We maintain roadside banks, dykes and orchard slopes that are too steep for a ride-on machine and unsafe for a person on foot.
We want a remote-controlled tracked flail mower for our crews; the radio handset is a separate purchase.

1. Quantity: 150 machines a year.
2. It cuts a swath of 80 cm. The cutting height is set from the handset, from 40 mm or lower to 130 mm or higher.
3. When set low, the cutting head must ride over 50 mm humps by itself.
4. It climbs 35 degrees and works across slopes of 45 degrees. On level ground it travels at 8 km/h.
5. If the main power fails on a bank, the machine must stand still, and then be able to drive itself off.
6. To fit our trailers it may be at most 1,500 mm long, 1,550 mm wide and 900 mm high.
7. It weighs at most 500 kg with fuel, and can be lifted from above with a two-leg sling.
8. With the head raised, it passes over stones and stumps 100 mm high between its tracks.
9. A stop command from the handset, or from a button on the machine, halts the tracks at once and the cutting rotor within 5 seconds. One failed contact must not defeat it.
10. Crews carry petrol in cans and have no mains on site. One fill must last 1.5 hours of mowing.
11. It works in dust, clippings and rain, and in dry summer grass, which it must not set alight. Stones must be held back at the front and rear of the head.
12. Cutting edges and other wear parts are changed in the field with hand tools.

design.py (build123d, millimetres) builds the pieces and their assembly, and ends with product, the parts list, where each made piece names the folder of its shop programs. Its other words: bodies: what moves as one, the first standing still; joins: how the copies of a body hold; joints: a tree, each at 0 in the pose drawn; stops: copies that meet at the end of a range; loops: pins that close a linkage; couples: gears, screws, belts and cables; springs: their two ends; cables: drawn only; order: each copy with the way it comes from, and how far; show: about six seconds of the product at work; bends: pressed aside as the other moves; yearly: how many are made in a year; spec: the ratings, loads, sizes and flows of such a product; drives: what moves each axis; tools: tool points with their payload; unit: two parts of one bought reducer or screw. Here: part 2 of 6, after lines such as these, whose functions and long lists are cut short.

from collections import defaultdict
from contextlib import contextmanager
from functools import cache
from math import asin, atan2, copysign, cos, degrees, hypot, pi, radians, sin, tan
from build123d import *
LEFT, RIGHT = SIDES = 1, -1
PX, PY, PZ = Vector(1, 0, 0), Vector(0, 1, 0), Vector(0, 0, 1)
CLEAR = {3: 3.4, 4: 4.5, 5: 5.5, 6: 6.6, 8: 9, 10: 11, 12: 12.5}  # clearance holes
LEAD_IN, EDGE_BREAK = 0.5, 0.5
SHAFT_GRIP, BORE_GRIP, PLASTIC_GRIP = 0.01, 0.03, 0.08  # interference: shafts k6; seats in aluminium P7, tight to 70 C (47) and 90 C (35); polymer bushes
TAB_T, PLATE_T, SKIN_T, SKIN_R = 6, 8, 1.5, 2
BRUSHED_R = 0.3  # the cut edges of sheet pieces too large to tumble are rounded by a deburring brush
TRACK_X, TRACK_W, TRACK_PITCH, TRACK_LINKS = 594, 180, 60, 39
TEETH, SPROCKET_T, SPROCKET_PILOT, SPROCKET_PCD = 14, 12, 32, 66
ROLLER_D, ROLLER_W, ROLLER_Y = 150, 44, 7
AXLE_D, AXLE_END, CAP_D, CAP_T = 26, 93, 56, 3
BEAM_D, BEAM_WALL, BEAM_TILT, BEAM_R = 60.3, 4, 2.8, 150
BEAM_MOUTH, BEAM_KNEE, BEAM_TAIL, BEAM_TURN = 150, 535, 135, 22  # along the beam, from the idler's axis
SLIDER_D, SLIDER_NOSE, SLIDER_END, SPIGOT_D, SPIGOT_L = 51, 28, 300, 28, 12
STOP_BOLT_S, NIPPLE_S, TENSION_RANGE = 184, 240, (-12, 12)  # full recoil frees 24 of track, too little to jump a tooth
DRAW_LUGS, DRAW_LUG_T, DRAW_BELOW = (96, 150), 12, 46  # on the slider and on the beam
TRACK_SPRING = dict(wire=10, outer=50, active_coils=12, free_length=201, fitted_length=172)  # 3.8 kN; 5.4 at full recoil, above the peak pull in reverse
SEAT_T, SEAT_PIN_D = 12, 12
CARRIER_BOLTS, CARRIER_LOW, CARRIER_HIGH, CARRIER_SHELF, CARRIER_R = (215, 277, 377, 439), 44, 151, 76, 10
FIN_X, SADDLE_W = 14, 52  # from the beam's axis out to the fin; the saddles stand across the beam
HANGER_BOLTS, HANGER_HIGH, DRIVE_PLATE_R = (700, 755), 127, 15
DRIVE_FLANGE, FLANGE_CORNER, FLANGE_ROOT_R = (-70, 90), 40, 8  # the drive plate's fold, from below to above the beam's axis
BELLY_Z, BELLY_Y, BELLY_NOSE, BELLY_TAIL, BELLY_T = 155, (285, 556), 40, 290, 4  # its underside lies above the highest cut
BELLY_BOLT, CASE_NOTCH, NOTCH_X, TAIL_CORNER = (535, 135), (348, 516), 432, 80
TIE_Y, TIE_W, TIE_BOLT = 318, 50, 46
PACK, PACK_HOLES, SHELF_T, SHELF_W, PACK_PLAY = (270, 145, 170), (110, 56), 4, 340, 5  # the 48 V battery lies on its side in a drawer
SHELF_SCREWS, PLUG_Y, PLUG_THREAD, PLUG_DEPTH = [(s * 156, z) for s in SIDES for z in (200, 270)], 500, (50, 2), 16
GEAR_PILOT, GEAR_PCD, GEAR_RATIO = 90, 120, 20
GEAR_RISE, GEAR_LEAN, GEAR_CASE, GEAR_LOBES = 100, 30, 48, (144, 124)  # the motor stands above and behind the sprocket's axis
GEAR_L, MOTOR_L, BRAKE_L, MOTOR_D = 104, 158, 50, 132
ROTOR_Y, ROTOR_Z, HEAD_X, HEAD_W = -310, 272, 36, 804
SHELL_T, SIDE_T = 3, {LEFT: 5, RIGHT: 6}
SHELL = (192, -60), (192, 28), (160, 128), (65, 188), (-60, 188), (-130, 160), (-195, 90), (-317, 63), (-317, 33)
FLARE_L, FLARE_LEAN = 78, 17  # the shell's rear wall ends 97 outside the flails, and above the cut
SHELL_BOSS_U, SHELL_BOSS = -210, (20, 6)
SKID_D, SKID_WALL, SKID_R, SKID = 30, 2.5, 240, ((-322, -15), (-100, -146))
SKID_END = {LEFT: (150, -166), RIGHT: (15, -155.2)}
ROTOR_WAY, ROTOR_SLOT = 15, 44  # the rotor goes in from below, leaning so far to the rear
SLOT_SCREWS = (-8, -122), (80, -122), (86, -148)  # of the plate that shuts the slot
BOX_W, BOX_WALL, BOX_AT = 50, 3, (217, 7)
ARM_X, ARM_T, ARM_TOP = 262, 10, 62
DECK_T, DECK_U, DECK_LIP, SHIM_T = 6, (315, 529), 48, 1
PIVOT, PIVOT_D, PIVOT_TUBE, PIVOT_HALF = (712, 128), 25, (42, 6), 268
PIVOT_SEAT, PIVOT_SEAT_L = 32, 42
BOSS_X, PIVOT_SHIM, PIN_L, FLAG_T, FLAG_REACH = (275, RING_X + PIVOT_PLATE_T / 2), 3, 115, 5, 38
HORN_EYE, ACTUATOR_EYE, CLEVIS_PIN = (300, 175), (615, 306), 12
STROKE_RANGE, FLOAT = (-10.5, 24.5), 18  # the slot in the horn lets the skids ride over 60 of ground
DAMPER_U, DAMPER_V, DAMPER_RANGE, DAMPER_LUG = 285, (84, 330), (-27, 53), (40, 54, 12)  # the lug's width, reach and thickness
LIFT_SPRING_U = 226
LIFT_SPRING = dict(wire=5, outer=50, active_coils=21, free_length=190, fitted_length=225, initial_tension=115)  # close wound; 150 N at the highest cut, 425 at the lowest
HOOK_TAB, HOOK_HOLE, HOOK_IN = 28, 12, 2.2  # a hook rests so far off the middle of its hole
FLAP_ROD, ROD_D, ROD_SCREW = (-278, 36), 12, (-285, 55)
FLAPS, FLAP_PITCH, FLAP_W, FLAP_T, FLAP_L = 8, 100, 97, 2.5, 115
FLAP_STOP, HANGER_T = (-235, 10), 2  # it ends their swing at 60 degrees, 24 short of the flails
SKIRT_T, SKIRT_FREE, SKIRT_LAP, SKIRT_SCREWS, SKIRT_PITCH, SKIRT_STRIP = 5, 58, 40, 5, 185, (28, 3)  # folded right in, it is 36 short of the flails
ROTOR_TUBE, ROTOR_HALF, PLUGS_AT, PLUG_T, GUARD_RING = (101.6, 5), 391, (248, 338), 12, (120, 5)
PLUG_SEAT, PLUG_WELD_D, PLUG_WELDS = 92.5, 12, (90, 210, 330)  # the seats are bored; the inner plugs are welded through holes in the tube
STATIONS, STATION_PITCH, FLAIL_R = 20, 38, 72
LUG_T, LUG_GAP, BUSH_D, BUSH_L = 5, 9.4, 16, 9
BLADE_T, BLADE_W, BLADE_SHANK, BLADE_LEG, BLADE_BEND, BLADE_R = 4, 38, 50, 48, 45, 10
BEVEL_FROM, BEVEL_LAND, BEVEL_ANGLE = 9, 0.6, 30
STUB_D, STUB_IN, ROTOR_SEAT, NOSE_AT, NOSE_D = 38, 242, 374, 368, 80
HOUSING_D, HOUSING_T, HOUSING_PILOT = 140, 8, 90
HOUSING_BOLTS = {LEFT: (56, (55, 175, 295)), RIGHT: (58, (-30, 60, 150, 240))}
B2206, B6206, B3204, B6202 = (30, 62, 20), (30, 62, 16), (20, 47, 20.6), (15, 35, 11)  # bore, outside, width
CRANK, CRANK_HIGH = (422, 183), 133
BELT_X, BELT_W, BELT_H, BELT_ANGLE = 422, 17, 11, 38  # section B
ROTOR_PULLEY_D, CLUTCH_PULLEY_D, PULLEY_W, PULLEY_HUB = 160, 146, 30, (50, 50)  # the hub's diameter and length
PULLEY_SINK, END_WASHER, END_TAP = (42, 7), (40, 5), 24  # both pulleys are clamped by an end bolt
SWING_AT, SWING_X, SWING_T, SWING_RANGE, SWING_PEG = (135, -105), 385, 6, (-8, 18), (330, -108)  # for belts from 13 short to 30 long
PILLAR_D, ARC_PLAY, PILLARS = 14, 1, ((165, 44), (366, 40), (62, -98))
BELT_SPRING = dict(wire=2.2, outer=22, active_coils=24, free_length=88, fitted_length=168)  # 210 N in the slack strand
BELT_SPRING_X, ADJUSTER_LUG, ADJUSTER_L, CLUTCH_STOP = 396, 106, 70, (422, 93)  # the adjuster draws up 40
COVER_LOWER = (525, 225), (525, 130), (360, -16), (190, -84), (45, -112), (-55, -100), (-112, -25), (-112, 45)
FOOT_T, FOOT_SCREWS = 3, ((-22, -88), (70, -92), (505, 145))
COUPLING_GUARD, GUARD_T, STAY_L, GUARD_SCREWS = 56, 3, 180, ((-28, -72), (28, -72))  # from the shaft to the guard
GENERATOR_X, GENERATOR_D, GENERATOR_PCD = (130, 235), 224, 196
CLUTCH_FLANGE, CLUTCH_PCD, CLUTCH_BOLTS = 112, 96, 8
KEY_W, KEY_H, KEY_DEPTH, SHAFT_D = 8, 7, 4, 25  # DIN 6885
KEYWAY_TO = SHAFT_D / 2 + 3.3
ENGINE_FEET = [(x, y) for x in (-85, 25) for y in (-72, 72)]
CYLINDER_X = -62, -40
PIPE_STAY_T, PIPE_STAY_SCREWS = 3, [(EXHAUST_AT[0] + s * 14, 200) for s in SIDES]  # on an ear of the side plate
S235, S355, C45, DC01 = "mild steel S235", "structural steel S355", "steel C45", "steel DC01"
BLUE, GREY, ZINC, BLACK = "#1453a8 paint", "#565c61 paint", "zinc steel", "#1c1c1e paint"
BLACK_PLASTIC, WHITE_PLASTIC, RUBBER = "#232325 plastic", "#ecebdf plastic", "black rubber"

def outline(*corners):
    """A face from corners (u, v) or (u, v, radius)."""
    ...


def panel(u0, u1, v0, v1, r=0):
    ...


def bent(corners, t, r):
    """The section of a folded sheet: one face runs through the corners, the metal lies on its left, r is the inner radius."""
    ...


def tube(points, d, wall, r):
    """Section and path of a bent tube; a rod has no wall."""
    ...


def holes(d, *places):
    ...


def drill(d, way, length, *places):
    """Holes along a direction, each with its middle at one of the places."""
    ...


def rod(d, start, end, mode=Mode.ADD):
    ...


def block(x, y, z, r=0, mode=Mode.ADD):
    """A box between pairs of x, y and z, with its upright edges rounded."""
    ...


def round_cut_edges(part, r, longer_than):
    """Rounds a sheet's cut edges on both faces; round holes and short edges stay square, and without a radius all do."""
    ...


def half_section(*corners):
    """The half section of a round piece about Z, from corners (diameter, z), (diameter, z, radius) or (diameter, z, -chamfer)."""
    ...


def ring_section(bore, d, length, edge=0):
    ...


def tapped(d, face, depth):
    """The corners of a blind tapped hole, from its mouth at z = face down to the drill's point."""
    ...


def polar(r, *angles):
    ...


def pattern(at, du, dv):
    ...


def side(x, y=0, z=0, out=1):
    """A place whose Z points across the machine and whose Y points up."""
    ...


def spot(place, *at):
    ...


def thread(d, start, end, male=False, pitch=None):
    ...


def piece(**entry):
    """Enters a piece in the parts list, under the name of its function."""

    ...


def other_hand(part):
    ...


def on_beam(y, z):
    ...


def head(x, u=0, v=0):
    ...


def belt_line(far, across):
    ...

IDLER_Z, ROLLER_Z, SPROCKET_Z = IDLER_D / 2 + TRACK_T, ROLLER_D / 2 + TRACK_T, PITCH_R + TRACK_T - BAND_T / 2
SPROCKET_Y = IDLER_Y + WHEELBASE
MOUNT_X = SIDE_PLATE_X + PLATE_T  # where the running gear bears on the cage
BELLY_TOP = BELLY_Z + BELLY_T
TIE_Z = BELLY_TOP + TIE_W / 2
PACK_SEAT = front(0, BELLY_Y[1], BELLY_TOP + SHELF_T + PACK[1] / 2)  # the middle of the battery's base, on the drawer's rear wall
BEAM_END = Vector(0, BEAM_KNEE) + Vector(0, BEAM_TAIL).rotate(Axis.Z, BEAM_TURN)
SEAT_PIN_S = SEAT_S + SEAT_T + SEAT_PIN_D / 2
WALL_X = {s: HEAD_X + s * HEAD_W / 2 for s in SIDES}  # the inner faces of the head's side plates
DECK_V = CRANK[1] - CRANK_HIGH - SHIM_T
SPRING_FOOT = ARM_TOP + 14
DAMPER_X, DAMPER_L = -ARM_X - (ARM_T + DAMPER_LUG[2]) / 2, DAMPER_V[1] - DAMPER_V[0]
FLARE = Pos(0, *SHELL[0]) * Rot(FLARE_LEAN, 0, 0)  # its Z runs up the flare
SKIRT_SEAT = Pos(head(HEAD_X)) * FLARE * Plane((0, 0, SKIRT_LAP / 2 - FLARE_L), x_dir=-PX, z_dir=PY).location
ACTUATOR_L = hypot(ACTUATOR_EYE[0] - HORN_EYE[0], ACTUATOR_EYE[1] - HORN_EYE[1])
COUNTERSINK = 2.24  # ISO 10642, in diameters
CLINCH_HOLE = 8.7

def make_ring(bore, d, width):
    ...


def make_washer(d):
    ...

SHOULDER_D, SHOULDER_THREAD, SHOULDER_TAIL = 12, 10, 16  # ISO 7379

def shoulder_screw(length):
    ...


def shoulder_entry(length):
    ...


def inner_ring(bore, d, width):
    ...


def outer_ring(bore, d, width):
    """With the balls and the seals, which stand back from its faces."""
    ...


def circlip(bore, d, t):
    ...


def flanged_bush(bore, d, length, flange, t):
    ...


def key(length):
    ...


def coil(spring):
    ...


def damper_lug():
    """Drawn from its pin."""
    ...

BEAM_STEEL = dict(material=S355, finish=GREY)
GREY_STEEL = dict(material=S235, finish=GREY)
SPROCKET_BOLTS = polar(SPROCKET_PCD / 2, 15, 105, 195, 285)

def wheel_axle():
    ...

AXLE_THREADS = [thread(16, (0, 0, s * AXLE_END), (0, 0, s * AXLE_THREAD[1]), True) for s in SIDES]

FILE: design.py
@piece(material=S355, finish=ZINC, threads=AXLE_THREADS)
def make_idler_axle():
    return wheel_axle()


@piece(**BEAM_STEEL, threads=AXLE_THREADS)
def make_roller_axle():
    return wheel_axle()


BEAM_PATH = [Vector(0, BEAM_MOUTH), Vector(0, BEAM_KNEE), BEAM_END]
BEAM_HOLES = (CLEAR[12], STOP_BOLT_S), (SEAT_PIN_D + 0.2, SEAT_PIN_S)


@piece(**BEAM_STEEL)
def make_track_beam():
    """The same piece on both sides, turned over."""
    with BuildPart() as p:
        sweep(*tube(BEAM_PATH, BEAM_D, BEAM_WALL, BEAM_R))
        for d, far in BEAM_HOLES:
            drill(d, PX, 2 * BEAM_D, (0, far, 0))
        drill(6, PX, BEAM_D / 2, (BEAM_D / 2, NIPPLE_S, 0))
    return p.part


@piece(bought="grease nipple DIN 71412 A M6", finish=ZINC, material="steel", threads=[thread(6, (0, 0, -BEAM_WALL), (0, 0, 0), True)])
def make_grease_nipple():
    with BuildPart() as p:
        revolve(half_section((0, -BEAM_WALL), (6, -BEAM_WALL, -LEAD_IN), (6, 3), (4, 4), (4, 6), (6.5, 7.5), (4, 10), (0, 10)), Axis.Z)
        with BuildSketch():
            RegularPolygon(3.5, 6, major_radius=False)
        extrude(amount=3)
    return p.part


@piece(**GREY_STEEL)
def make_seat_pin():
    with BuildPart() as p:
        Cylinder(SEAT_PIN_D / 2, int(BEAM_D) - 2)
    return p.part


@piece(**BEAM_STEEL)
def make_beam_fin():
    first, last = CARRIER_BOLTS[0] - 18, CARRIER_BOLTS[-1] + 20
    foot, top = (BEAM_D**2 / 4 - FIN_X**2) ** 0.5, CARRIER_SHELF - PLATE_T - CARRIER_R
    with BuildPart() as p:
        with BuildSketch():
            add(outline((first, foot), (last, foot), (last, top, 6), (first, top, 6)))
            holes(CLEAR[10], *((s, CARRIER_LOW) for s in CARRIER_BOLTS))
        extrude(amount=PLATE_T / 2, both=True)
    return p.part


ROLLER_ON_BEAM = on_beam(ROLLER_Y, ROLLER_Z)


@piece(**BEAM_STEEL)
def make_axle_saddle():
    """Drawn about the beam's axis, across which it stands; one is welded along each side of the axle."""
    with BuildPart() as p:
        with BuildSketch():
            add(outline((-SADDLE_W / 2, -21), *((s * SADDLE_W / 2, ROLLER_ON_BEAM[1] - AXLE_D / 2 - 4, 4) for s in (-1, 1)), (SADDLE_W / 2, -21)))
            holes(BEAM_D, (0, 0))
        extrude(amount=PLATE_T / 2, both=True)
    return p.part


DRIVE_ON_BEAM = on_beam(SPROCKET_Y, SPROCKET_Z)
GEAR_TURNS = range(45, 360, 90)
GEAR_BOLTS = polar(GEAR_PCD / 2, *GEAR_TURNS)
BELLY_BOLTS = [(TIE_Y, TIE_Z - TIE_BOLT), (TIE_Y, TIE_Z + TIE_BOLT), BELLY_BOLT]
FLUSH_BOLTS = [(far, HANGER_HIGH) for far in HANGER_BOLTS]  # the track's edge passes over these
FLUSH_HOLE, FLUSH_FACE = 12, MOUNT_X + PLATE_T - TRACK_X
PLAIN_BOLTS = [on_beam(*at) for at in (*((SPROCKET_Y + y, SPROCKET_Z + z) for y, z in polar(GEAR_PCD / 2, *(a - GEAR_LEAN for a in GEAR_TURNS))), *BELLY_BOLTS)]


@piece(**BEAM_STEEL)
def make_drive_plate_left():
    """The beam ends on its flange, whose corners are cut back from the track's horns."""
    web, (s, h), (low, high) = MOUNT_X - TRACK_X, DRIVE_ON_BEAM, DRIVE_FLANGE
    across = PX.rotate(Axis.Z, BEAM_TURN)
    corner, tip = BEAM_END + across * ((web - BEAM_END.X) / across.X), BEAM_END + across * 38
    nose, top, foot, (rear, ear) = 673, HANGER_HIGH + 20, h - GEAR_LOBES[0] / 2 - 7, on_beam(*BELLY_BOLT)
    with BuildPart() as p:
        with BuildSketch(Plane.XY.offset(low)):
            add(bent([(web, s - 90), (web, corner.Y), (tip.X, tip.Y)], PLATE_T, DRIVE_PLATE_R))
        extrude(amount=high - low)
        chamfer(p.edges().filter_by(Axis(tip, PZ.cross(across))).group_by(Axis.X)[-1], FLANGE_CORNER)
        with BuildSketch(Plane.YZ.offset(web)):
            root = (nose + FLANGE_ROOT_R, top, 12), (nose + FLANGE_ROOT_R, high, FLANGE_ROOT_R), (nose, high)
            add(outline((nose, low), (s - 40, foot, 40), (s + 50, foot, 40), (rear + 20, ear - 15, 15), (rear + 20, ear + 50, 20), (s - 10, top, 15), *root))
        extrude(amount=PLATE_T)
        drill(CLEAR[10], PX, 2 * PLATE_T, *((web, u, v) for u, v in PLAIN_BOLTS))
        with Locations(*(side(FLUSH_FACE, u, v) for u, v in FLUSH_BOLTS)):
            CounterSinkHole(FLUSH_HOLE / 2, COUNTERSINK * 10 / 2, PLATE_T, 90)
        drill(GEAR_PILOT + 0.5, PX, 4 * PLATE_T, (web, s, h))
    return p.part


@piece(**BEAM_STEEL)
def make_drive_plate_right():
    return other_hand(make_drive_plate_left())


@piece(**BEAM_STEEL)
def make_case_shoe():
    """Drawn about the sprocket's axis; it takes the stones for the gear case, which hangs beside the track"""
    with BuildPart() as p:
        with BuildSketch():
            add(bent(polar(GEAR_LOBES[0] / 2 + 9, *range(208, 290, 26)), BELLY_T, BELLY_T))
        extrude(amount=GEAR_CASE)
    return p.part


@piece(material=S235, finish=BLUE)
def make_track_carrier():
    """Drawn about the middle of its bolts; the same piece on both sides, turned round."""
    web, face, middle = MOUNT_X - TRACK_X + PLATE_T, FIN_X + 2 * PLATE_T, sum(CARRIER_BOLTS) / 4
    with BuildPart() as p:
        with BuildSketch(Plane.XZ):
            add(bent([(face, CARRIER_LOW - 13), (face, CARRIER_SHELF), (web, CARRIER_SHELF), (web, CARRIER_HIGH + 17)], PLATE_T, CARRIER_R))
        extrude(amount=CARRIER_BOLTS[-1] - middle + 22, both=True)
        drill(CLEAR[10], PX, 3 * PLATE_T, *((x, s - middle, h) for s in CARRIER_BOLTS for x, h in ((face, CARRIER_LOW), (web, CARRIER_HIGH))))
    return p.part


TIE_HALF = MOUNT_X - PLATE_T


@piece(**BEAM_STEEL)
def make_tie_beam():
    with BuildPart() as p:
        with BuildSketch():
            RectangleRounded(TIE_W, TIE_W, 2 * BOX_WALL)
            RectangleRounded(TIE_W - 2 * BOX_WALL, TIE_W - 2 * BOX_WALL, BOX_WALL, mode=Mode.SUBTRACT)
        extrude(amount=TIE_HALF, both=True)
    return p.part


@piece(**BEAM_STEEL)
def make_tie_plate():
    with BuildPart() as p:
        with BuildSketch():
            RectangleRounded(TIE_W + 12, 2 * TIE_BOLT + 32, 10)
            holes(CLEAR[10], (0, TIE_BOLT), (0, -TIE_BOLT), (0, 0))
        extrude(amount=PLATE_T)
    return p.part


@piece(**BEAM_STEEL)
def make_belly_guard(edge_r=BRUSHED_R):
    """A level skid under the motors and the battery, notched for the gear cases and for the battery's drawer."""
    (knee, tail), gate = BELLY_Y, PACK[0] / 2 + PACK_PLAY
    with BuildPart() as p:
        with BuildSketch(Plane.YZ):
            add(bent([(knee - BELLY_NOSE, BELLY_Z + BELLY_NOSE), (knee, BELLY_Z), (tail, BELLY_Z), (tail, BELLY_TAIL)], BELLY_T, 2 * BELLY_T))
        extrude(amount=TIE_HALF, both=True)
        for s in SIDES:
            block((s * NOTCH_X, s * 2 * TIE_HALF), CASE_NOTCH, (BELLY_Z, BELLY_TOP), 8, Mode.SUBTRACT)
        chamfer(p.edges().filter_by(Axis.Y).group_by(Axis.Z)[-1], TAIL_CORNER)
        block((-gate, gate), (tail - 4 * BELLY_T, tail), (BELLY_Z, BELLY_TAIL), mode=Mode.SUBTRACT)
        drill(CLINCH_HOLE, PY, 4 * BELLY_T, *((x, tail, z) for x, z in SHELF_SCREWS))
        round_cut_edges(p.part, edge_r, longer_than=4 * BELLY_T)
    return p.part


@piece(**BEAM_STEEL)
def make_belly_lug():
    """Drawn from its bolt."""
    nose, tail = CASE_NOTCH[1] - BELLY_BOLT[0], BELLY_Y[1] + 6 - BELLY_BOLT[0]
    with BuildPart() as p:
        with BuildSketch():
            add(outline((nose, -17, 8), (tail, -17, 12), (tail, 70, 4), (tail - 20, 70, 4), (nose, 30, 4)))
            holes(CLEAR[10], (0, 0))
        extrude(amount=PLATE_T)
    return p.part


@piece(**GREY_STEEL)
def make_pack_shelf(edge_r=BRUSHED_R):
    """The battery's drawer, drawn from the middle of its rear wall; it slides out under the bumper."""
    (wide, high, deep), middle = PACK, PACK_SEAT.position.Z
    top = BELLY_TAIL - middle
    with BuildPart() as p:
        with BuildSketch(Plane.YZ):
            add(bent([(top, 0), (-high / 2, 0), (-high / 2, deep)], SHELF_T, SHELF_T))
        extrude(amount=wide / 2, both=True)
        block((-SHELF_W / 2, SHELF_W / 2), (20 - high / 2, high / 2), (-SHELF_T, 0), 6)
        drill(CLEAR[6], PZ, 4 * SHELF_T, *pattern((0, 0), *PACK_HOLES), *((x, z - middle) for x, z in SHELF_SCREWS))
        round_cut_edges(p.part, edge_r, longer_than=4 * SHELF_T)
    return p.part


SLOT_ENDS = STOP_BOLT_S - TENSION_RANGE[1], STOP_BOLT_S - TENSION_RANGE[0]
SLOT_W = 12.4
SLIDER_SECTION = (0, -SLIDER_NOSE), (SLIDER_D, -SLIDER_NOSE, -3), (SLIDER_D, SLIDER_END, -1), (SPIGOT_D, SLIDER_END), (SPIGOT_D, SLIDER_END + SPIGOT_L, -2), (0, SLIDER_END + SPIGOT_L)


@piece(material=S355, finish=ZINC)
def make_idler_slider():
    """Z runs along the beam, X along the axle."""
    with BuildPart() as p:
        revolve(half_section(*SLIDER_SECTION), Axis.Z)
        drill(AXLE_D + 0.1, PX, 2 * SLIDER_D, (0, 0, 0))
        rod(10, (0, 0, -SLIDER_NOSE), (0, 0, 0), Mode.SUBTRACT)
        with BuildSketch(Plane.YZ):
            with Locations((0, sum(SLOT_ENDS) / 2)):
                SlotOverall(SLOT_ENDS[1] - SLOT_ENDS[0] + SHOULDER_D, SLOT_W, rotation=90)
        extrude(amount=SLIDER_D, both=True, mode=Mode.SUBTRACT)
    return p.part


@piece(**shoulder_entry(int(BEAM_D)))
def make_slider_stop():
    return shoulder_screw(int(BEAM_D))


def draw_lug(on_d, hole):
    """Drawn about the axis of the round that it hangs under."""
    half, top = round(0.4 * on_d), round(0.38 * on_d)
    with BuildPart() as p:
        with BuildSketch():
            add(outline((-half, -top), (-14, -DRAW_BELOW - 17, 13), (14, -DRAW_BELOW - 17, 13), (half, -top)))
            holes(on_d, (0, 0))
            holes(hole, (0, -DRAW_BELOW))
        extrude(amount=DRAW_LUG_T)
    return p.part


@piece(material=S355, finish=ZINC, threads=[thread(12, (0, -DRAW_BELOW, 0), (0, -DRAW_BELOW, DRAW_LUG_T))])
def make_slider_lug():
    return draw_lug(SLIDER_D, 12)


@piece(**BEAM_STEEL)
def make_beam_lug():
    return draw_lug(BEAM_D, 14)


@piece(material="spring steel", finish="blackened steel")
def make_track_spring():
    return coil(TRACK_SPRING)


@piece(material="free-cutting steel 11SMnPb30", finish=ZINC)
def make_spring_seat():
    with BuildPart() as p:
        revolve(half_section((0, 0), (SLIDER_D, 0, -1), (SLIDER_D, SEAT_T, -1), (SPIGOT_D, SEAT_T), (SPIGOT_D, SEAT_T + SPIGOT_L, -2), (0, SEAT_T + SPIGOT_L)), Axis.Z)
    return p.part


# The geared motor is drawn from its mounting face, with Z outward: the gearbox about its output, the motor about its own axis
GEARMOTOR = dict(bought="brushless geared brake motor 48 V 3 kW, 12 N m to 2400 rpm, 3200 rpm at most, planetary and spur gearbox 20:1 with 100 offset, Hall sensors, spring brake 25 N m with hand release")
OUTPUT_FACE = TRACK_X - SPROCKET_T / 2 - MOUNT_X
MOTOR_BACK, SPUR_Z, SPUR_WHEEL = -GEAR_L - MOTOR_L, (-40, -20), 120
SPUR_PINION = 2 * GEAR_RISE - SPUR_WHEEL - 1
MOTOR_BOX = Vector(0, MOTOR_D / 2 + 26, MOTOR_BACK + 45)


@piece(**GEARMOTOR, finish=BLACK, material="aluminium A380", grams=8200, threads=[thread(10, (u, v, 0), (u, v, -16)) for u, v in GEAR_BOLTS])
def make_gearbox_case():
    (low, high), up = GEAR_LOBES, PY * GEAR_RISE
    lean = degrees(asin((low - high) / (2 * GEAR_RISE)))
    with BuildPart() as p:
        with BuildSketch():
            Circle(low / 2)
            add(outline(*polar(low / 2, 180 - lean, lean), *((u, v + GEAR_RISE) for u, v in polar(high / 2, lean, 180 - lean))))
        extrude(amount=-GEAR_CASE)
        revolve(half_section((0, 82), (76, 82, -3), (GEAR_PILOT - 2, 12), (GEAR_PILOT, 10), (GEAR_PILOT, 0), (0, 0)), Axis.Z)
        rod(high, up, up - PZ * GEAR_L)
        rod(MOTOR_D + 8, up + PZ * (12 - GEAR_L), up - PZ * GEAR_L)
        for d, at in ((SPUR_WHEEL, Vector()), (SPUR_PINION, up)):
            rod(d + 0.4, at + PZ * (SPUR_Z[0] - 0.2), at + PZ * (SPUR_Z[1] + 0.2), Mode.SUBTRACT)
        rod(40.2, PZ * SPUR_Z[1], PZ * OUTPUT_FACE, Mode.SUBTRACT)
        rod(20.2, up + PZ * SPUR_Z[0], up - PZ * GEAR_L, Mode.SUBTRACT)
        drill(10, PZ, 32, *((u, v, 0) for u, v in GEAR_BOLTS))
    return p.part


@piece(**GEARMOTOR, finish="steel", material="steel", grams=2100, threads=[thread(10, (u, v, OUTPUT_FACE), (u, v, OUTPUT_FACE - 14)) for u, v in SPROCKET_BOLTS])
def make_gearbox_output():
    near, far = SPUR_Z
    with BuildPart() as p:
        revolve(half_section((0, near), (SPUR_WHEEL, near), (SPUR_WHEEL, far), (40, far), (40, 82.5), (50, 82.5), (50, OUTPUT_FACE - 14), (88, OUTPUT_FACE - 14, -1), (88, OUTPUT_FACE, -1), (SPROCKET_PILOT, OUTPUT_FACE), (SPROCKET_PILOT, OUTPUT_FACE + SPROCKET_T, -1), (0, OUTPUT_FACE + SPROCKET_T)), Axis.Z)
        drill(10, PZ, 40, *((u, v, OUTPUT_FACE) for u, v in SPROCKET_BOLTS))
    return p.part


@piece(**GEARMOTOR, finish=BLACK, material="aluminium", grams=6800)
def make_motor_stator():
    with BuildPart() as p:
        revolve(half_section((20.2, -GEAR_L), (MOTOR_D - 10, -GEAR_L), (MOTOR_D - 10, MOTOR_BACK, -3), (20.2, MOTOR_BACK), (20.2, MOTOR_BACK + 14), (66, MOTOR_BACK + 14), (66, -GEAR_L - 14), (20.2, -GEAR_L - 14)), Axis.Z)
        with BuildSketch(Plane.XY.offset(-GEAR_L)):
            with PolarLocations(MOTOR_D / 2 - 4, 20):
                Rectangle(8, 4)
        extrude(amount=12 - MOTOR_L)
        block((-30, 30), (MOTOR_D / 2 - 12, MOTOR_BOX.Y), (MOTOR_BOX.Z - 30, MOTOR_BOX.Z + 30), 4)
    return p.part


@piece(**GEARMOTOR, finish="steel", material="steel", grams=2600)
def make_motor_rotor():
    """With the planetary stages and the pinion as one piece"""
    near, far = SPUR_Z
    with BuildPart() as p:
        revolve(half_section((0, far), (SPUR_PINION, far), (SPUR_PINION, near), (20, near), (20, -GEAR_L - 14.5), (64, -GEAR_L - 14.5), (64, MOTOR_BACK + 14.5), (20, MOTOR_BACK + 14.5), (20, MOTOR_BACK - 4), (84, MOTOR_BACK - 4), (84, MOTOR_BACK - 10), (0, MOTOR_BACK - 10)), Axis.Z)
    return p.part


@piece(**GEARMOTOR, finish=ZINC, material="steel", grams=2200)
def make_motor_brake():
    with BuildPart() as p:
        revolve(half_section((88, MOTOR_BACK), (108, MOTOR_BACK), (108, MOTOR_BACK - BRAKE_L, 6), (0, MOTOR_BACK - BRAKE_L), (0, MOTOR_BACK - 10.3), (88, MOTOR_BACK - 10.3)), Axis.Z)
        for d, *ends in ((8, 50, 96), (18, 96, 112)):  # the release lever, which latches for towing
            rod(d, *((0, up, MOTOR_BACK - BRAKE_L / 2) for up in ends))
    return p.part


# ---------------------------------------------------------------- head

SIDE_FRONT = (-103, -154, SKID_R), (-319, -26, 6), (-319, 64.5, 4), (-197, 92, 10), (-180, 174, 20), (-61, 192, 40)  # the ear keeps the buffer on the plate at the lowest cut
ARM_REAR = (PIVOT[0] + 33, PIVOT[1] - 34, 30), (PIVOT[0] + 33, PIVOT[1] + 34, 30), (600, 150, 40), (520, ARM_TOP, 40)
CLUTCH_HOLES = polar(CLUTCH_PCD / 2, *(22.5 + k * 360 / CLUTCH_BOLTS for k in range(CLUTCH_BOLTS)))
SPRING_LINE = SWING_PEG[0], SWING_PEG[1] - 3.55 - BELT_SPRING["wire"] / 2  # where the belt spring is hooked round its peg
SPRING_END = SPRING_LINE[1] + BELT_SPRING["fitted_length"]
ADJUSTER_EYE = SPRING_END - 4.8 - BELT_SPRING["wire"]
SKIRT_X = [(k - (SKIRT_SCREWS - 1) / 2) * SKIRT_PITCH for k in range(SKIRT_SCREWS)]


@piece(**GREY_STEEL)
def make_head_shell(edge_r=BRUSHED_R):
    with BuildPart() as p:
        with BuildSketch():
            add(bent([tuple(spot(FLARE, 0, 0, -FLARE_L))[1:], *SHELL], SHELL_T, 4))
        extrude(amount=HEAD_W)
        _, u, v = SKIRT_SEAT.position - head(0)
        drill(CLEAR[6], PX.rotate(Axis.Z, FLARE_LEAN), 4 * SHELL_T, *((u, v, HEAD_W / 2 + x) for x in SKIRT_X))
        round_cut_edges(p.part, edge_r, longer_than=HEAD_W / 2)  # its sides are welded
    return p.part


@piece(**GREY_STEEL)
def make_shell_boss():
    with BuildPart() as p:
        with BuildSketch():
            Circle(SHELL_BOSS[0] / 2)
        extrude(amount=SHELL_BOSS[1])
    return p.part


def skirt_band(low, high, t):
    """Drawn from the middle screw of the rear skirt."""
    with BuildPart() as p:
        with BuildSketch():
            add(panel(2 - HEAD_W / 2, HEAD_W / 2 - 2, low, high, 4))
            holes(CLEAR[6], *((x, 0) for x in SKIRT_X))
        extrude(amount=t)
    return p.part


@piece(material="rubber", finish=RUBBER)
def make_rear_skirt():
    """It catches what the flails throw to the rear."""
    return skirt_band(-SKIRT_LAP / 2 - SKIRT_FREE, SKIRT_LAP / 2, SKIRT_T)


@piece(material=S235, finish=ZINC)
def make_skirt_strip(edge_r=BRUSHED_R):
    w, t = SKIRT_STRIP
    with BuildPart() as p:
        add(skirt_band(-w / 2, w / 2, t))
        round_cut_edges(p.part, edge_r, longer_than=4 * t)
    return p.part


@piece(**GREY_STEEL)
def make_head_side_left(edge_r=BRUSHED_R):
    r, angles = HOUSING_BOLTS[LEFT]
    with BuildPart() as p:
        with BuildSketch():
            add(outline(*SIDE_FRONT, (125, 197, 30), (188, 156, 20), (248, 50, 20), (248, -116, 30), (178, -174, 20)))
            holes(CLEAR[8], *polar(r, *angles))
            holes(ROD_D + 0.4, FLAP_ROD)
            holes(6.6, ROD_SCREW)
        extrude(amount=SIDE_T[LEFT])
        round_cut_edges(p.part, edge_r, longer_than=4 * SIDE_T[LEFT])
    return p.part


@piece(**GREY_STEEL)
def make_head_side_right(edge_r=BRUSHED_R):
    with BuildPart() as p:
        with BuildSketch():
            add(outline(*SIDE_FRONT, (72, 192, 8), (80, 212, 8), (132, 212, 8), (136, 194, 4), (383, 288, 20), (472, 288, 20), (530, 227, 20), (530, 40, 20), (300, -46, 20), (228, -146, 15), (110, -166, 20)))
            holes(HOUSING_PILOT + 0.4, (0, 0))
            add(Rot(0, 0, ROTOR_WAY) * panel(-ROTOR_SLOT / 2, ROTOR_SLOT / 2, -200, 0), mode=Mode.SUBTRACT)
            holes(NOSE_D + 0.4, CRANK)
            holes(6, ROD_SCREW, *FOOT_SCREWS, *SLOT_SCREWS, *PIPE_STAY_SCREWS, *((CRANK[0] + u, CRANK[1] + v) for u, v in CLUTCH_HOLES))
            holes(ROD_D + 0.4, FLAP_ROD)
            holes(12.2, belt_line(*SWING_AT))
            holes(10.2, CLUTCH_STOP, *(belt_line(*at) for at in PILLARS))
        extrude(amount=SIDE_T[RIGHT])
        round_cut_edges(p.part, edge_r, longer_than=4 * SIDE_T[RIGHT])
    return p.part


@piece(**GREY_STEEL)
def make_slot_plate():
    """It shuts the rotor's slot, from the belt's trough down to the skid."""
    rear, low, front_corner = (Vector(*at) - PY for at in COVER_LOWER[3:6])
    under = lambda a, u: tuple(a + (low - a) * ((u - a.X) / (low.X - a.X)))[:2]
    heel = SKID_END[RIGHT][0] + SHELL_T + 3
    with BuildPart() as p:
        with BuildSketch():
            add(outline((*under(front_corner, -22), 3), (-22, -134, 3), (heel, -137, 3), (heel, -161, 3), (102, -165, 6), (*under(rear, 102), 6), tuple(low)[:2]))
            holes(CLEAR[6], *SLOT_SCREWS)
        extrude(amount=FOOT_T)
    return p.part


@piece(bought="weld stud ISO 13918 M8 x 20", finish=ZINC, material=S235, threads=[thread(8, (0, 0, 20), (0, 0, 3), True)])
def make_housing_stud():
    with BuildPart() as p:
        revolve(half_section((0, 0), (8, 0), (8, 20, -0.6), (0, 20)), Axis.Z)
    return p.part


def skid_path(s):
    return [Vector(*at) for at in (*SKID, SKID_END[s])]


@piece(**GREY_STEEL)
def make_skid_left():
    with BuildPart() as p:
        sweep(*tube(skid_path(LEFT), SKID_D, SKID_WALL, SKID_R))
    return p.part


@piece(**GREY_STEEL)
def make_skid_right():
    with BuildPart() as p:
        sweep(*tube(skid_path(RIGHT), SKID_D, SKID_WALL, SKID_R))
    return p.part


@piece(**GREY_STEEL)
def make_skid_cap():
    with BuildPart() as p:
        with BuildSketch():
            Circle(SKID_D / 2 - 0.5)
        extrude(amount=SHELL_T)
    return p.part

@piece(**GREY_STEEL)
def make_head_beam():
    with BuildPart() as p:
        with BuildSketch():
            RectangleRounded(BOX_W, BOX_W, 2 * BOX_WALL)
            RectangleRounded(BOX_W - 2 * BOX_WALL, BOX_W - 2 * BOX_WALL, BOX_WALL, mode=Mode.SUBTRACT)
        extrude(amount=HEAD_W)
    return p.part


def arm(*horn):
    rear, top, low = BOX_AT[0] + BOX_W / 2, BOX_AT[1] + BOX_W / 2, BOX_AT[1] - BOX_W / 2
    with BuildSketch() as plate:
        add(outline((198, ARM_TOP, 3), (198, top), (rear, top), (rear, low), (585, -12, 30), (622, 90, 12), *ARM_REAR, *horn))
        holes(PIVOT_TUBE[0] + 0.4, PIVOT)
        if horn:
            eye = Vector(*HORN_EYE)
            SlotArc(Edge.make_line(eye, eye + (eye - Vector(*ACTUATOR_EYE)).normalized() * FLOAT), CLEVIS_PIN + 0.2, mode=Mode.SUBTRACT)
            holes(HOOK_HOLE, (LIFT_SPRING_U, SPRING_FOOT - HOOK_IN))
    return plate.sketch


@piece(**BEAM_STEEL)
def make_lift_arm_left(edge_r=BRUSHED_R):
    u, v = HORN_EYE
    tab = [(LIFT_SPRING_U + s * HOOK_TAB / 2, *up) for s in SIDES for up in ((ARM_TOP, 3), (SPRING_FOOT + 12, 10))[::s]]
    with BuildPart() as p:
        extrude(arm((u + 50, ARM_TOP, 20), (u + 15, v + 18, 14), (u - 33, v + 12, 14), (u - 42, ARM_TOP, 6), *tab), ARM_T / 2, both=True)
        round_cut_edges(p.part, edge_r, longer_than=4 * ARM_T)
    return p.part


@piece(**BEAM_STEEL)
def make_lift_arm_right(edge_r=BRUSHED_R):
    with BuildPart() as p:
        extrude(arm(), ARM_T / 2, both=True)
        round_cut_edges(p.part, edge_r, longer_than=4 * ARM_T)
    return p.part


@piece(**BEAM_STEEL, folder="damper_lug")
def make_arm_lug():
    return damper_lug()


@piece(**GREY_STEEL)
def make_engine_deck(edge_r=BRUSHED_R):
    """Drawn from its top face, under the crankshaft."""
    u0, u1 = (u - CRANK[0] for u in DECK_U)
    with BuildPart() as p:
        with BuildSketch(Plane.YZ):
            add(bent([(u1, -DECK_LIP), (u1, 0), (u0, 0), (u0, -DECK_LIP)], DECK_T, 8))
        extrude(amount=ARM_X - ARM_T / 2, both=True)
        drill(CLEAR[10], PZ, 4 * DECK_T, *ENGINE_FEET)  # wide, so that the engine stands where its bell puts it
        drill(60, PZ, 4 * DECK_T, (-185, 0), (150, 0))
        round_cut_edges(p.part, edge_r, longer_than=4 * DECK_T)
    return p.part


@piece(material="stainless steel 304", finish="stainless steel")
def make_engine_shim():
    """Chosen by feeler gauge, with the bell home, so that the feet's bolts don't strain it."""
    (x0, y), (x1, _) = ENGINE_FEET[0], ENGINE_FEET[-1]
    with BuildPart() as p:
        with BuildSketch():
            add(panel(x0 - 18, x1 + 18, -16, 16, 4))
            holes(CLEAR[10], (x0, 0), (x1, 0))
        extrude(amount=SHIM_T)
    return p.part


STAY_W = -WALL_X[RIGHT] - ARM_X - ARM_T / 2


@piece(**GREY_STEEL)
def make_drive_stay():
    with BuildPart() as p:
        with BuildSketch():
            Rectangle(STAY_W, STAY_L)
            holes(40, (0, 0))
            holes(6, *GUARD_SCREWS)
        extrude(amount=-DECK_T)
    return p.part


@piece(**GREY_STEEL)
def make_coupling_guard():
    """Drawn about the shaft; it covers the bell's windows."""
    r, foot = COUPLING_GUARD, DECK_V - CRANK[1]
    with BuildPart() as p:
        with BuildSketch():
            add(bent([(-r - 28, foot), (-r, foot), (-r, r), (r, r), (r, -20)], GUARD_T, GUARD_T))
        extrude(amount=STAY_W / 2 - 5, both=True)
        drill(CLEAR[6], PY, 4 * GUARD_T, *((u, foot, x) for x, u in GUARD_SCREWS))
        with BuildSketch(Plane.YZ.offset(-r)):
            with Locations((-10, 0)):
                with GridLocations(16, 1, 6, 1):
                    SlotOverall(STAY_W - 30, 7, rotation=90)
        extrude(amount=-GUARD_T, mode=Mode.SUBTRACT)
    return p.part


PIVOT_BORE = PIVOT_TUBE[0] - 2 * PIVOT_TUBE[1]


@piece(**BEAM_STEEL)
def make_pivot_tube():
    floor = PIVOT_HALF - PIVOT_SEAT_L
    half = (PIVOT_TUBE[0], PIVOT_HALF), (PIVOT_SEAT, PIVOT_HALF, -LEAD_IN), (PIVOT_SEAT, floor - 0.5), (PIVOT_BORE, floor - 1)
    with BuildPart() as p:
        revolve(half_section(*half, *((c[0], -c[1], *c[2:]) for c in half[::-1])), Axis.Z)
    return p.part


@piece(bought="flanged polymer plain bearing 25 x 32 x 40", finish=BLACK_PLASTIC, material="acetal (POM)")
def make_pivot_bush():
    return flanged_bush(PIVOT_D + 0.1, PIVOT_SEAT + PLASTIC_GRIP, 40, PIVOT_TUBE[0], 3.5)


@piece(bought="shim rings DIN 988 25 x 35, a pack of 3 mm", finish="steel", material="steel")
def make_pivot_shim():
    """From 1 to 5 thick, as the welded cage needs."""
    return make_ring(PIVOT_D + 0.1, 35, PIVOT_SHIM)


@piece(material=S355, finish=ZINC)
def make_pivot_pin():
    d = PIVOT_D - 0.1
    with BuildPart() as p:
        revolve(half_section((0, FLAG_T + 4), (d, FLAG_T + 4, -1), (d, 4 - PIN_L), (d - 3, -PIN_L), (0, -PIN_L)), Axis.Z)
    return p.part


def flag(d, reach, screw, t):
    with BuildPart() as p:
        with BuildSketch():
            add(outline((-d / 2 - 6, -d / 2 - 6, d / 2 + 5), (4, -d / 2 - 6, d / 2), (reach + 1.3 * screw, -screw, screw - 1), (reach + 1.3 * screw, screw, screw - 1), (4, d / 2 + 6, d / 2), (-d / 2 - 6, d / 2 + 6, d / 2 + 5)))
            holes(d + 0.3, (0, 0))
            holes(CLEAR[screw], (reach, 0))
        extrude(amount=t)
    return p.part


@piece(material=S235, finish=ZINC)
def make_pivot_flag():
    return flag(PIVOT_D, FLAG_REACH, 8, FLAG_T)


ROD_REACH = Vector(*ROD_SCREW) - Vector(*FLAP_ROD)
ROD_L = HEAD_W + sum(SIDE_T.values()) + 10


@piece(material=S355, finish=ZINC)
def make_flap_rod():
    with BuildPart() as p:
        with BuildSketch():
            Circle(ROD_D / 2)
        extrude(amount=ROD_L)
    return p.part


@piece(material=S235, finish=ZINC)
def make_rod_flag():
    return flag(ROD_D, ROD_REACH.length, 6, SHELL_T)


@piece(material=DC01, finish="#2a2a2b paint")
def make_flap():
    """Drawn about its rod, with Y up; the eye is curled through three quarters of a turn."""
    r = ROD_D / 2 + 0.5
    with BuildPart() as p:
        with BuildSketch():
            Circle(r + FLAP_T)
            holes(2 * r, (0, 0))
            add(panel(-20, 0, -20, 0), mode=Mode.SUBTRACT)
            add(bent([(-r - FLAP_T, 0), (-r - FLAP_T, 20 - FLAP_L), (-r - FLAP_T + 3, -FLAP_L)], FLAP_T, 4))
        extrude(amount=FLAP_W / 2, both=True)
    return p.part


@piece(**GREY_STEEL)
def make_rod_hanger():
    """Three of them carry the flaps' rod and their stop from the shell."""
    rear, nose = (Vector(*at) for at in SHELL[-3:-1])
    slope = (rear.Y - nose.Y) / (rear.X - nose.X)
    roof = lambda u: (u, nose.Y + (u - nose.X) * slope - SHELL_T * hypot(1, slope))
    (u0, v0), (u1, v1) = FLAP_ROD, FLAP_STOP
    with BuildPart() as p:
        with BuildSketch():
            add(outline(roof(u0 - 16), (u0 - 16, v0 - 12, 10), (u1 - 4, v1 - 16, 10), (u1 + 15, v1 - 12, 10), roof(u1 + 15)))
            holes(ROD_D + 0.4, FLAP_ROD, FLAP_STOP)
        extrude(amount=HANGER_T / 2, both=True)
    return p.part


@piece(**BEAM_STEEL)
def make_flap_stop():
    with BuildPart() as p:
        with BuildSketch():
            Circle(ROD_D / 2)
        extrude(amount=HEAD_W)
    return p.part


@piece(bought="NYLON M12")
def make_flap_spacer():
    return make_washer(12)


ACTUATOR = dict(bought="linear actuator 12 V 6000 N 7 mm/s, stroke 35, self-locking lead screw that holds 8800 N, limit switches and potentiometer")
ACTUATOR_MOUTH, ACTUATOR_PISTON, CLEVIS_L = 285, 200, 30
ACTUATOR_PLUG = Vector(0, -88, 62)


def clevis(z, deep, lug=ARM_T):
    """Slots and drills the end at z."""
    block((-lug / 2 - 0.5, lug / 2 + 0.5), (-30, 30), (z - deep, z + deep), mode=Mode.SUBTRACT)
    drill(CLEVIS_PIN + 0.1, PX, 60, (0, 0, z))


@piece(**ACTUATOR, finish="aluminium", material="aluminium", grams=3600)
def make_actuator_case():
    """From its rear pin, with Z toward the rod and the motor below."""
    first, last = ACTUATOR_PISTON + STROKE_RANGE[0], ACTUATOR_PISTON + STROKE_RANGE[1] + 15
    with BuildPart() as p:
        block((-CLEVIS_L / 2, CLEVIS_L / 2), (-13, 13), (-13, 36), 3)
        block((-30, 30), (ACTUATOR_PLUG.Y, 26), (36, 88), 22)
        rod(44, (0, 0, 88), (0, 0, ACTUATOR_MOUTH))
        rod(56, (0, -56, 88), (0, -56, 200))
        clevis(0, 30)
        rod(36.2, (0, 0, first), (0, 0, last), Mode.SUBTRACT)
        rod(CLEVIS_L + 0.2, (0, 0, first), (0, 0, ACTUATOR_MOUTH), Mode.SUBTRACT)
    return p.part


@piece(**ACTUATOR, finish="chrome", material="steel", grams=700)
def make_actuator_rod():
    with BuildPart() as p:
        rod(36, (0, 0, ACTUATOR_PISTON), (0, 0, ACTUATOR_PISTON + 15))
        rod(CLEVIS_L, (0, 0, ACTUATOR_PISTON), (0, 0, ACTUATOR_L + 14))
        clevis(ACTUATOR_L, 22 + FLOAT)
    return p.part


# It lets the head float up freely, and brings the horn down on the actuator's pin at 40 mm/s at most, without a blow
DAMPER = dict(bought="hydraulic damper 28, stroke 80, 3000 N, 20 N s/mm in extension and free in compression, with fork ends")
DAMPER_MOUTH, DAMPER_PISTON, FORK_L = 170, 80, 36


def fork(z, way):
    block((-CLEVIS_L / 2, CLEVIS_L / 2), (-12, 12), (z - way * 13, z + way * FORK_L), 3)
    clevis(z, 28, DAMPER_LUG[2])


@piece(**DAMPER, finish=BLACK, material="steel", grams=520)
def make_damper_body():
    """From its upper pin, with Z toward the rod."""
    first, last = DAMPER_PISTON + DAMPER_RANGE[0], DAMPER_PISTON + DAMPER_RANGE[1] + 12
    with BuildPart() as p:
        fork(0, 1)
        rod(28, PZ * FORK_L, PZ * DAMPER_MOUTH)
        rod(24.2, PZ * first, PZ * last, Mode.SUBTRACT)
        rod(10.2, PZ * first, PZ * DAMPER_MOUTH, Mode.SUBTRACT)
    return p.part


@piece(**DAMPER, finish="chrome", material="steel", grams=260)
def make_damper_rod():
    with BuildPart() as p:
        fork(DAMPER_L, -1)
        rod(10, PZ * DAMPER_PISTON, PZ * (DAMPER_L - FORK_L))
        rod(24, PZ * DAMPER_PISTON, PZ * (DAMPER_PISTON + 12))
    return p.part


@piece(**shoulder_entry(CLEVIS_L))
def make_clevis_pin():
    return shoulder_screw(CLEVIS_L)


@piece(material="spring steel", finish="blackened steel")
def make_lift_spring():
    return coil(LIFT_SPRING)


# ---------------------------------------------------------------- rotor

ROTOR_STEEL = dict(material=S355, finish=BLACK)
ROTOR_BORE = ROTOR_TUBE[0] - 2 * ROTOR_TUBE[1]
ROTOR_CLIP = ROTOR_SEAT + B2206[2]
PULLEY_END = BELT_X + HEAD_X + PULLEY_W / 2
PULLEY_AT = PULLEY_END - PULLEY_HUB[1]
WASHER_AT = PULLEY_END - PULLEY_SINK[1]
STUB_END = WASHER_AT - 1.5
ROTOR_KEY, LONG_KEY = 36, 28
JOURNAL = B6206[0] + SHAFT_GRIP
# The welded rotor is straightened, its journals are turned between centres, and it is balanced to G 6.3; the weights welded inside the tube's ends are left out


PLUG_WELDS_AT = [Vector(x, y, s * (PLUGS_AT[0] + PLUG_T / 2)) for s in SIDES for x, y in polar(ROTOR_TUBE[0] / 2, *PLUG_WELDS)]


@piece(**ROTOR_STEEL)
def make_rotor_tube():
    with BuildPart() as p:
        with BuildSketch():
            Circle(ROTOR_TUBE[0] / 2)
            holes(ROTOR_BORE, (0, 0))
        extrude(amount=ROTOR_HALF, both=True)
        for s in SIDES:
            rod(PLUG_SEAT, PZ * (s * PLUGS_AT[0]), PZ * (s * ROTOR_HALF), Mode.SUBTRACT)
        for at in PLUG_WELDS_AT:
            drill(PLUG_WELD_D, (at.X, at.Y, 0), 4 * ROTOR_TUBE[1], at)
    return p.part


@piece(**ROTOR_STEEL)
def make_rotor_plug():
    with BuildPart() as p:
        revolve(ring_section(STUB_D + 0.2, PLUG_SEAT - 0.2, PLUG_T, 0.2), Axis.Z)
    return p.part


@piece(**ROTOR_STEEL)
def make_rotor_end_ring():
    return make_ring(ROTOR_TUBE[0] + 0.3, *GUARD_RING)


@piece(**ROTOR_STEEL)
def make_flail_lug():
    """Drawn about the flail's bolt, with Y outward."""
    with BuildPart() as p:
        with BuildSketch():
            add(outline((-25, -34), (25, -34), (12, 15, 14), (-12, 15, 14)))
            holes(ROTOR_TUBE[0], (0, -FLAIL_R))
            holes(10.3, (0, 0))
        extrude(amount=LUG_T)
    return p.part


def groove(d, root, z, width):
    return (d, z), (root, z), (root, z + width), (d, z + width)


STUB_SEAT, CENTRE_HOLE = ROTOR_SEAT - STUB_IN, 7


def stub_section(*journals):
    """From the inner end to the bearing's shoulder, over the journals, and into the hole in the outer end."""
    return half_section((0, 0), (STUB_D, 0, -1), (STUB_D, STUB_SEAT, -LEAD_IN), (JOURNAL, STUB_SEAT), *journals)


@piece(material=S355, finish="steel")
def make_idle_stub():
    end = ROTOR_CLIP - STUB_IN
    with BuildPart() as p:
        revolve(stub_section((JOURNAL, end, -1), (CENTRE_HOLE, end), (0, end - CENTRE_HOLE / 2)), Axis.Z)
    return p.part


ROTOR_KEY_AT = (PULLEY_AT + STUB_END) / 2


@piece(material=S355, finish="steel")
def make_drive_stub():
    clip, step, end = (far - STUB_IN for far in (ROTOR_CLIP, PULLEY_AT, STUB_END))
    with BuildPart() as p:
        revolve(stub_section(*groove(JOURNAL, 28.6, clip, 1.6), (JOURNAL, step, -LEAD_IN), (SHAFT_D, step), (SHAFT_D, end, -1), *tapped(10, end, END_TAP)), Axis.Z)
        add(Pos(0, 0, ROTOR_KEY_AT - STUB_IN) * key(ROTOR_KEY), mode=Mode.SUBTRACT)
    return p.part


SHANK = Vector(1, 0, 0).rotate(Axis.Y, BLADE_BEND)
BLADE_EYE = Plane(SHANK * -BLADE_SHANK, x_dir=SHANK.rotate(Axis.Y, -90), z_dir=SHANK)  # X along the bolt, Z out along the shank


@piece(material="alloy steel 42CrMo4", finish=BLACK)
def make_flail_blade():
    """The cutting leg lies along X."""
    end, half = SHANK * -(BLADE_SHANK + BLADE_W / 2), BLADE_W / 2
    run = (BLADE_T - BEVEL_LAND) / tan(radians(BEVEL_ANGLE))
    with BuildPart() as p:
        with BuildSketch(Plane.XZ):
            add(bent([(end.X, end.Z), (0, 0), (BLADE_LEG, 0)], BLADE_T, BLADE_R))
        extrude(amount=half, both=True)
        with BuildSketch(Plane(BLADE_EYE.origin, x_dir=SHANK, z_dir=BLADE_EYE.x_dir)):
            add(panel(-2 * half, 0, -2 * half, 2 * half))
            holes(BLADE_W, (0, 0))
            Circle(BUSH_D / 2 + 0.25)
        extrude(amount=2 * BLADE_T, both=True, mode=Mode.SUBTRACT)
        with BuildSketch(Plane.YZ.offset(BEVEL_FROM)):
            for s in SIDES:
                add(outline((s * half, BEVEL_LAND), (s * half, BLADE_T), (s * (half - run), BLADE_T)))
        extrude(amount=BLADE_LEG, mode=Mode.SUBTRACT)
    return p.part


@piece(material="case-hardening steel 16MnCr5", finish="blackened steel")
def make_flail_bush():
    with BuildPart() as p:
        revolve(ring_section(10.2, BUSH_D, BUSH_L, 0.3), Axis.Z)
    return p.part


@piece(material=S355, finish=ZINC)
def make_idle_housing():
    """The bearing floats in this one."""
    wall, d = HEAD_W / 2 - NOSE_AT, B6206[1]
    r, angles = HOUSING_BOLTS[LEFT]
    with BuildPart() as p:
        revolve(half_section((d, 0, -1), (NOSE_D, 0, -1), (NOSE_D, wall - HOUSING_T), (HOUSING_D, wall - HOUSING_T, -LEAD_IN), (HOUSING_D, wall, -LEAD_IN), (40, wall), (40, wall - 5), (d, wall - 5)), Axis.Z)
        drill(8, PZ, 3 * HOUSING_T, *((u, v, wall) for u, v in polar(r, *angles)))
    return p.part


def bore_groove(z):
    """For a circlip DIN 472 62 x 2, whose near face is at z."""
    return groove(B6206[1], 65, z, 2.15)[::-1]


@piece(material=S355, finish=ZINC)
def make_drive_housing():
    wall, d, seat = HEAD_W / 2 - NOSE_AT, B6206[1], ROTOR_SEAT - NOSE_AT
    face = wall + SIDE_T[RIGHT]
    r, angles = HOUSING_BOLTS[RIGHT]
    with BuildPart() as p:
        revolve(half_section((55, 0), (NOSE_D, 0, -1), (NOSE_D, wall), (HOUSING_PILOT, wall, -1), (HOUSING_PILOT, face), (HOUSING_D, face, -LEAD_IN), (HOUSING_D, face + HOUSING_T, -LEAD_IN), (d, face + HOUSING_T, -1), *bore_groove(seat + B2206[2]), (d, seat), (55, seat)), Axis.Z)
        drill(CLEAR[8], PZ, 3 * HOUSING_T, *((-u, v, face) for u, v in polar(r, *angles)))
    return p.part


MAIN_BEARING = dict(bought="ball bearing 6206-2RS, 30 x 62 x 16", finish="steel", material="bearing steel 100Cr6")
ROTOR_BEARING = dict(bought="self-aligning ball bearing 2206-2RS, 30 x 62 x 20", finish="steel", material="bearing steel 100Cr6")  # bears 1.5 degrees
CLIP = dict(finish="blackened steel", material="spring steel", flexible=True)


@piece(**MAIN_BEARING, grams=70)
def make_main_bearing_inner():
    return inner_ring(*B6206)


@piece(**MAIN_BEARING, grams=130)
def make_main_bearing_outer():
    return outer_ring(*B6206)


@piece(**ROTOR_BEARING, grams=90)
def make_rotor_bearing_inner():
    return inner_ring(*B2206)


@piece(**ROTOR_BEARING, grams=170)
def make_rotor_bearing_outer():
    return outer_ring(*B2206)


@piece(bought="circlip DIN 472 62 x 2", **CLIP)
def make_housing_circlip():
    return circlip(55, 65, 2)


@piece(bought="circlip DIN 471 30 x 1.5", **CLIP)
def make_bearing_circlip():
    return circlip(28.6, 36, 1.5)


@piece(bought="radial shaft seal 30 x 62 x 7 NBR", finish=RUBBER, material="rubber NBR")
def make_shaft_seal():
    with BuildPart() as p:
        revolve(half_section((30, 1), (34, 0), (36, 5), (58, 5), (58, 0), (62, 0, -LEAD_IN), (62, 7), (33, 7)), Axis.Z)
    return p.part


@piece(bought="parallel key DIN 6885 A 8 x 7 x 36", finish="steel", material=C45)
def make_rotor_key():
    return key(ROTOR_KEY)


def vee_groove(d, middle):
    """A groove for the B belt, whose back lies flush with the rim."""
    deep = BELT_H + 3
    floor = BELT_W / 2 - deep * tan(radians(BELT_ANGLE / 2))
    return (d, middle - BELT_W / 2), (d - 2 * deep, middle - floor), (d - 2 * deep, middle + floor), (d, middle + BELT_W / 2)


def pulley_section():
    """From the inner end of its hub."""
    hub, end = PULLEY_HUB
    near, (sink, deep) = end - PULLEY_W, PULLEY_SINK
    return half_section((SHAFT_D, 0, -LEAD_IN), (hub, 0, -1), (hub, near), (ROTOR_PULLEY_D, near, -1), *vee_groove(ROTOR_PULLEY_D, near + PULLEY_W / 2), (ROTOR_PULLEY_D, end, -1), (sink, end, -LEAD_IN), (sink, end - deep), (SHAFT_D, end - deep, -LEAD_IN))


@piece(material=C45, finish="blackened steel")
def make_rotor_pulley():
    """Keyed, and clamped on the stub's shoulder, so that the clutch's brake stops the flails. The keyway lies toward X."""
    with BuildPart() as p:
        revolve(pulley_section(), Axis.Z)
        block((0, KEYWAY_TO), (-KEY_W / 2, KEY_W / 2), (0, PULLEY_HUB[1]), mode=Mode.SUBTRACT)
    return p.part


# ---------------------------------------------------------------- engine and generator, drawn about the crankshaft

ENGINE = dict(bought="air-cooled V-twin petrol engine 627 cm3 16.9 kW 3600 rpm, with 12 V starter, charging coil, fuel pump, fuel solenoid and shielded side-outlet silencer")
PTO_X, FAN_X = -GENERATOR_X[0], 60
CYLINDERS = [Pos(x, 0, 0) * Rot(0, 0, turn) * Rot(45, 0, 0) for x, turn in zip(CYLINDER_X, (0, 180))]
HEAD_TOP, HEAD_SHIFT, CLEANER_Z, CLEANER_Y = 226, 21, (233, 293), 16
DIPSTICK_AT, WEB_X = Vector(-118, 62, 96), (-100, 40)
GENERATOR_BOLTS = polar(GENERATOR_PCD / 2, 45, 135, 225, 315)
SERVO_SCREWS = [(150, y, 176) for y in (-70, 10)]
SILENCER_AT = Vector(0, -335, 112)
ENGINE_THREADS = [thread(8, (x, y, -CRANK_HIGH), (x, y, 22 - CRANK_HIGH)) for x, y in ENGINE_FEET] + [thread(8, (PTO_X, y, z), (PTO_X + 18, y, z)) for y, z in GENERATOR_BOLTS]


@piece(**ENGINE, finish="#77787a paint", material="aluminium A380", grams=19500, threads=ENGINE_THREADS)
def make_crankcase():
    with BuildPart() as barrel:
        rod(84, (0, 0, 80), (0, 0, 190))
        for z in range(118, 186, 11):
            block((-58, 58), (-54, 54), (z, z + 4), 16)
        block((-57, 57), (HEAD_SHIFT - 62, HEAD_SHIFT + 42), (186, HEAD_TOP), 14)
    with BuildPart() as p:
        with BuildSketch(Plane.YZ.offset(PTO_X + 10)):
            add(outline((-92, -CRANK_HIGH), (92, -CRANK_HIGH), (92, -105), (108, -60, 20), (108, 35, 20), (30, 112, 20), (-30, 112, 20), (-108, 35, 20), (-108, -60, 20), (-92, -105)))
        extrude(amount=FAN_X - PTO_X - 10)
        rod(GENERATOR_D, (PTO_X, 0, 0), (PTO_X + 20, 0, 0))
        add([at * barrel.part for at in CYLINDERS])
        rod(18, DIPSTICK_AT - PZ * 16, DIPSTICK_AT + PZ * 14)
        rod(10, DIPSTICK_AT, DIPSTICK_AT + PZ * 14, Mode.SUBTRACT)
        drill(35.2, PX, 600, (0, 0, 0))
        rod(124, (WEB_X[0] - 0.1, 0, 0), (WEB_X[1] + 0.1, 0, 0), Mode.SUBTRACT)
        for t in ENGINE_THREADS:
            rod(8, t["from"], t["to"], Mode.SUBTRACT)
    return p.part


@piece(**ENGINE, finish="cast aluminium", material="aluminium A380", grams=300)
def make_valve_cover():
    with BuildPart() as p:
        block((-60, 60), (-44, 44), (0, 4), 16)
        with BuildSketch(Plane.XY.offset(4)):
            RectangleRounded(112, 80, 16)
        extrude(amount=20, taper=14)
        with BuildSketch(Plane.XY.offset(24)):
            with Locations((-19, 14), (19, 14)):
                RegularPolygon(7, 6)
        extrude(amount=7)
        for y in (-22, -10):
            block((-32, 32), (y - 2, y + 2), (24, 26), 1.5)
        for s in SIDES:  # a raised band at each end, and the screws in the flange's corners
            block((s * 39, s * 52), (-30, 30), (4, 27), 4)
            for y in (-34, 34):
                rod(8, (s * 52, y, 4), (s * 52, y, 10))
    return p.part


@piece(**ENGINE, finish=BLACK, material="steel", grams=3600, threads=[thread(6, at, Vector(at) - PX * 14) for at in SERVO_SCREWS])
def make_fan_housing():
    with BuildPart() as p:
        with BuildSketch(Plane.YZ.offset(FAN_X)):
            add(outline((-128, -128, 120), (128, -128, 120), (128, 40, 30), (176, 105, 20), (105, 190, 20), (-105, 190, 20), (-176, 105, 20), (-128, 40, 30)))
            holes(35.2, (0, 0))
        extrude(amount=90)
        fillet(p.faces().sort_by(Axis.X)[-1].outer_wire().edges(), 6)
        drill(6, PX, 28, *SERVO_SCREWS)
    return p.part


@piece(**ENGINE, finish="#2b2b2d paint", material="steel", grams=7800)
def make_crankshaft():
    """With its fan screen; the end is 25.4 with a 6.35 key (SAE J609)."""
    with BuildPart() as p:
        rod(35, (PTO_X, 0, 0), (152, 0, 0))
        rod(120, (WEB_X[0], 0, 0), (WEB_X[1], 0, 0))
        rod(25.4, (PTO_X - 62, 0, 0), (PTO_X, 0, 0))
        block((PTO_X - 60, PTO_X - 10), (-3.175, 3.175), (0, 15.5))
        revolve(Rot(0, 90, 0) * half_section((0, 150.5), (190, 150.5), (180, 168, 6), (0, 174)), Axis.X)
    return p.part


@piece(**ENGINE, finish="#151517 plastic", material="PP", grams=1100)
def make_air_cleaner():
    y, (low, top) = CLEANER_Y, CLEANER_Z
    with BuildPart() as p:
        block((-122, 126), (y - 114, y + 114), (low, top - 6), 44)
        chamfer(p.edges().group_by(Axis.Z)[-1], 11)
        fillet(p.edges().group_by(Axis.Z)[0], 10)
        for z, high, proud in ((low + 13, 3, 1.5), (low + 20, 6, 4), (low + 27, 5, 4), (low + 36, 3, 1.5)):  # a bead round bowl and lid, and their two lips
            block((-122 - proud, 126 + proud), (y - 114 - proud, y + 114 + proud), (z, z + high), 44 + proud)
        block((-70, 74), (y - 78, y + 78), (top - 7, top - 3), 20)
        for s in SIDES:  # each wire clasp lies in a groove of the lid
            block((-14, 18), (y + s * 92, y + s * 120), (top - 13, top), mode=Mode.SUBTRACT)
            block((-9, 13), (y + s * 110, y + s * 124), (low + 6, low + 16), 2)
            for x in (-5, 9):
                sweep(*tube([Vector(x, y + s * 121, low + 12), Vector(x, y + s * 123, top - 16), Vector(x, y + s * 104, top - 1), Vector(x, y + s * 96, top - 15)], 3, 0, 4))
            rod(5, (-7, y + s * 104.5, top - 3), (11, y + s * 104.5, top - 3))
        block((-30, 112), (y - 74, y + 74), (190, low), 26)
    return p.part


@piece(**ENGINE, finish="cast aluminium", material="aluminium A380", grams=900)
def make_carburettor():
    with BuildPart() as p:
        block((-40, 50), (-26, 26), (112, 190), 8)
        rod(40, (-72, 0, 150), (-72, 0, 205))
        rod(26, (-72, 0, 172), (-30, 0, 172))
    return p.part


STARTER_POST = Vector(-60, 182, -62)
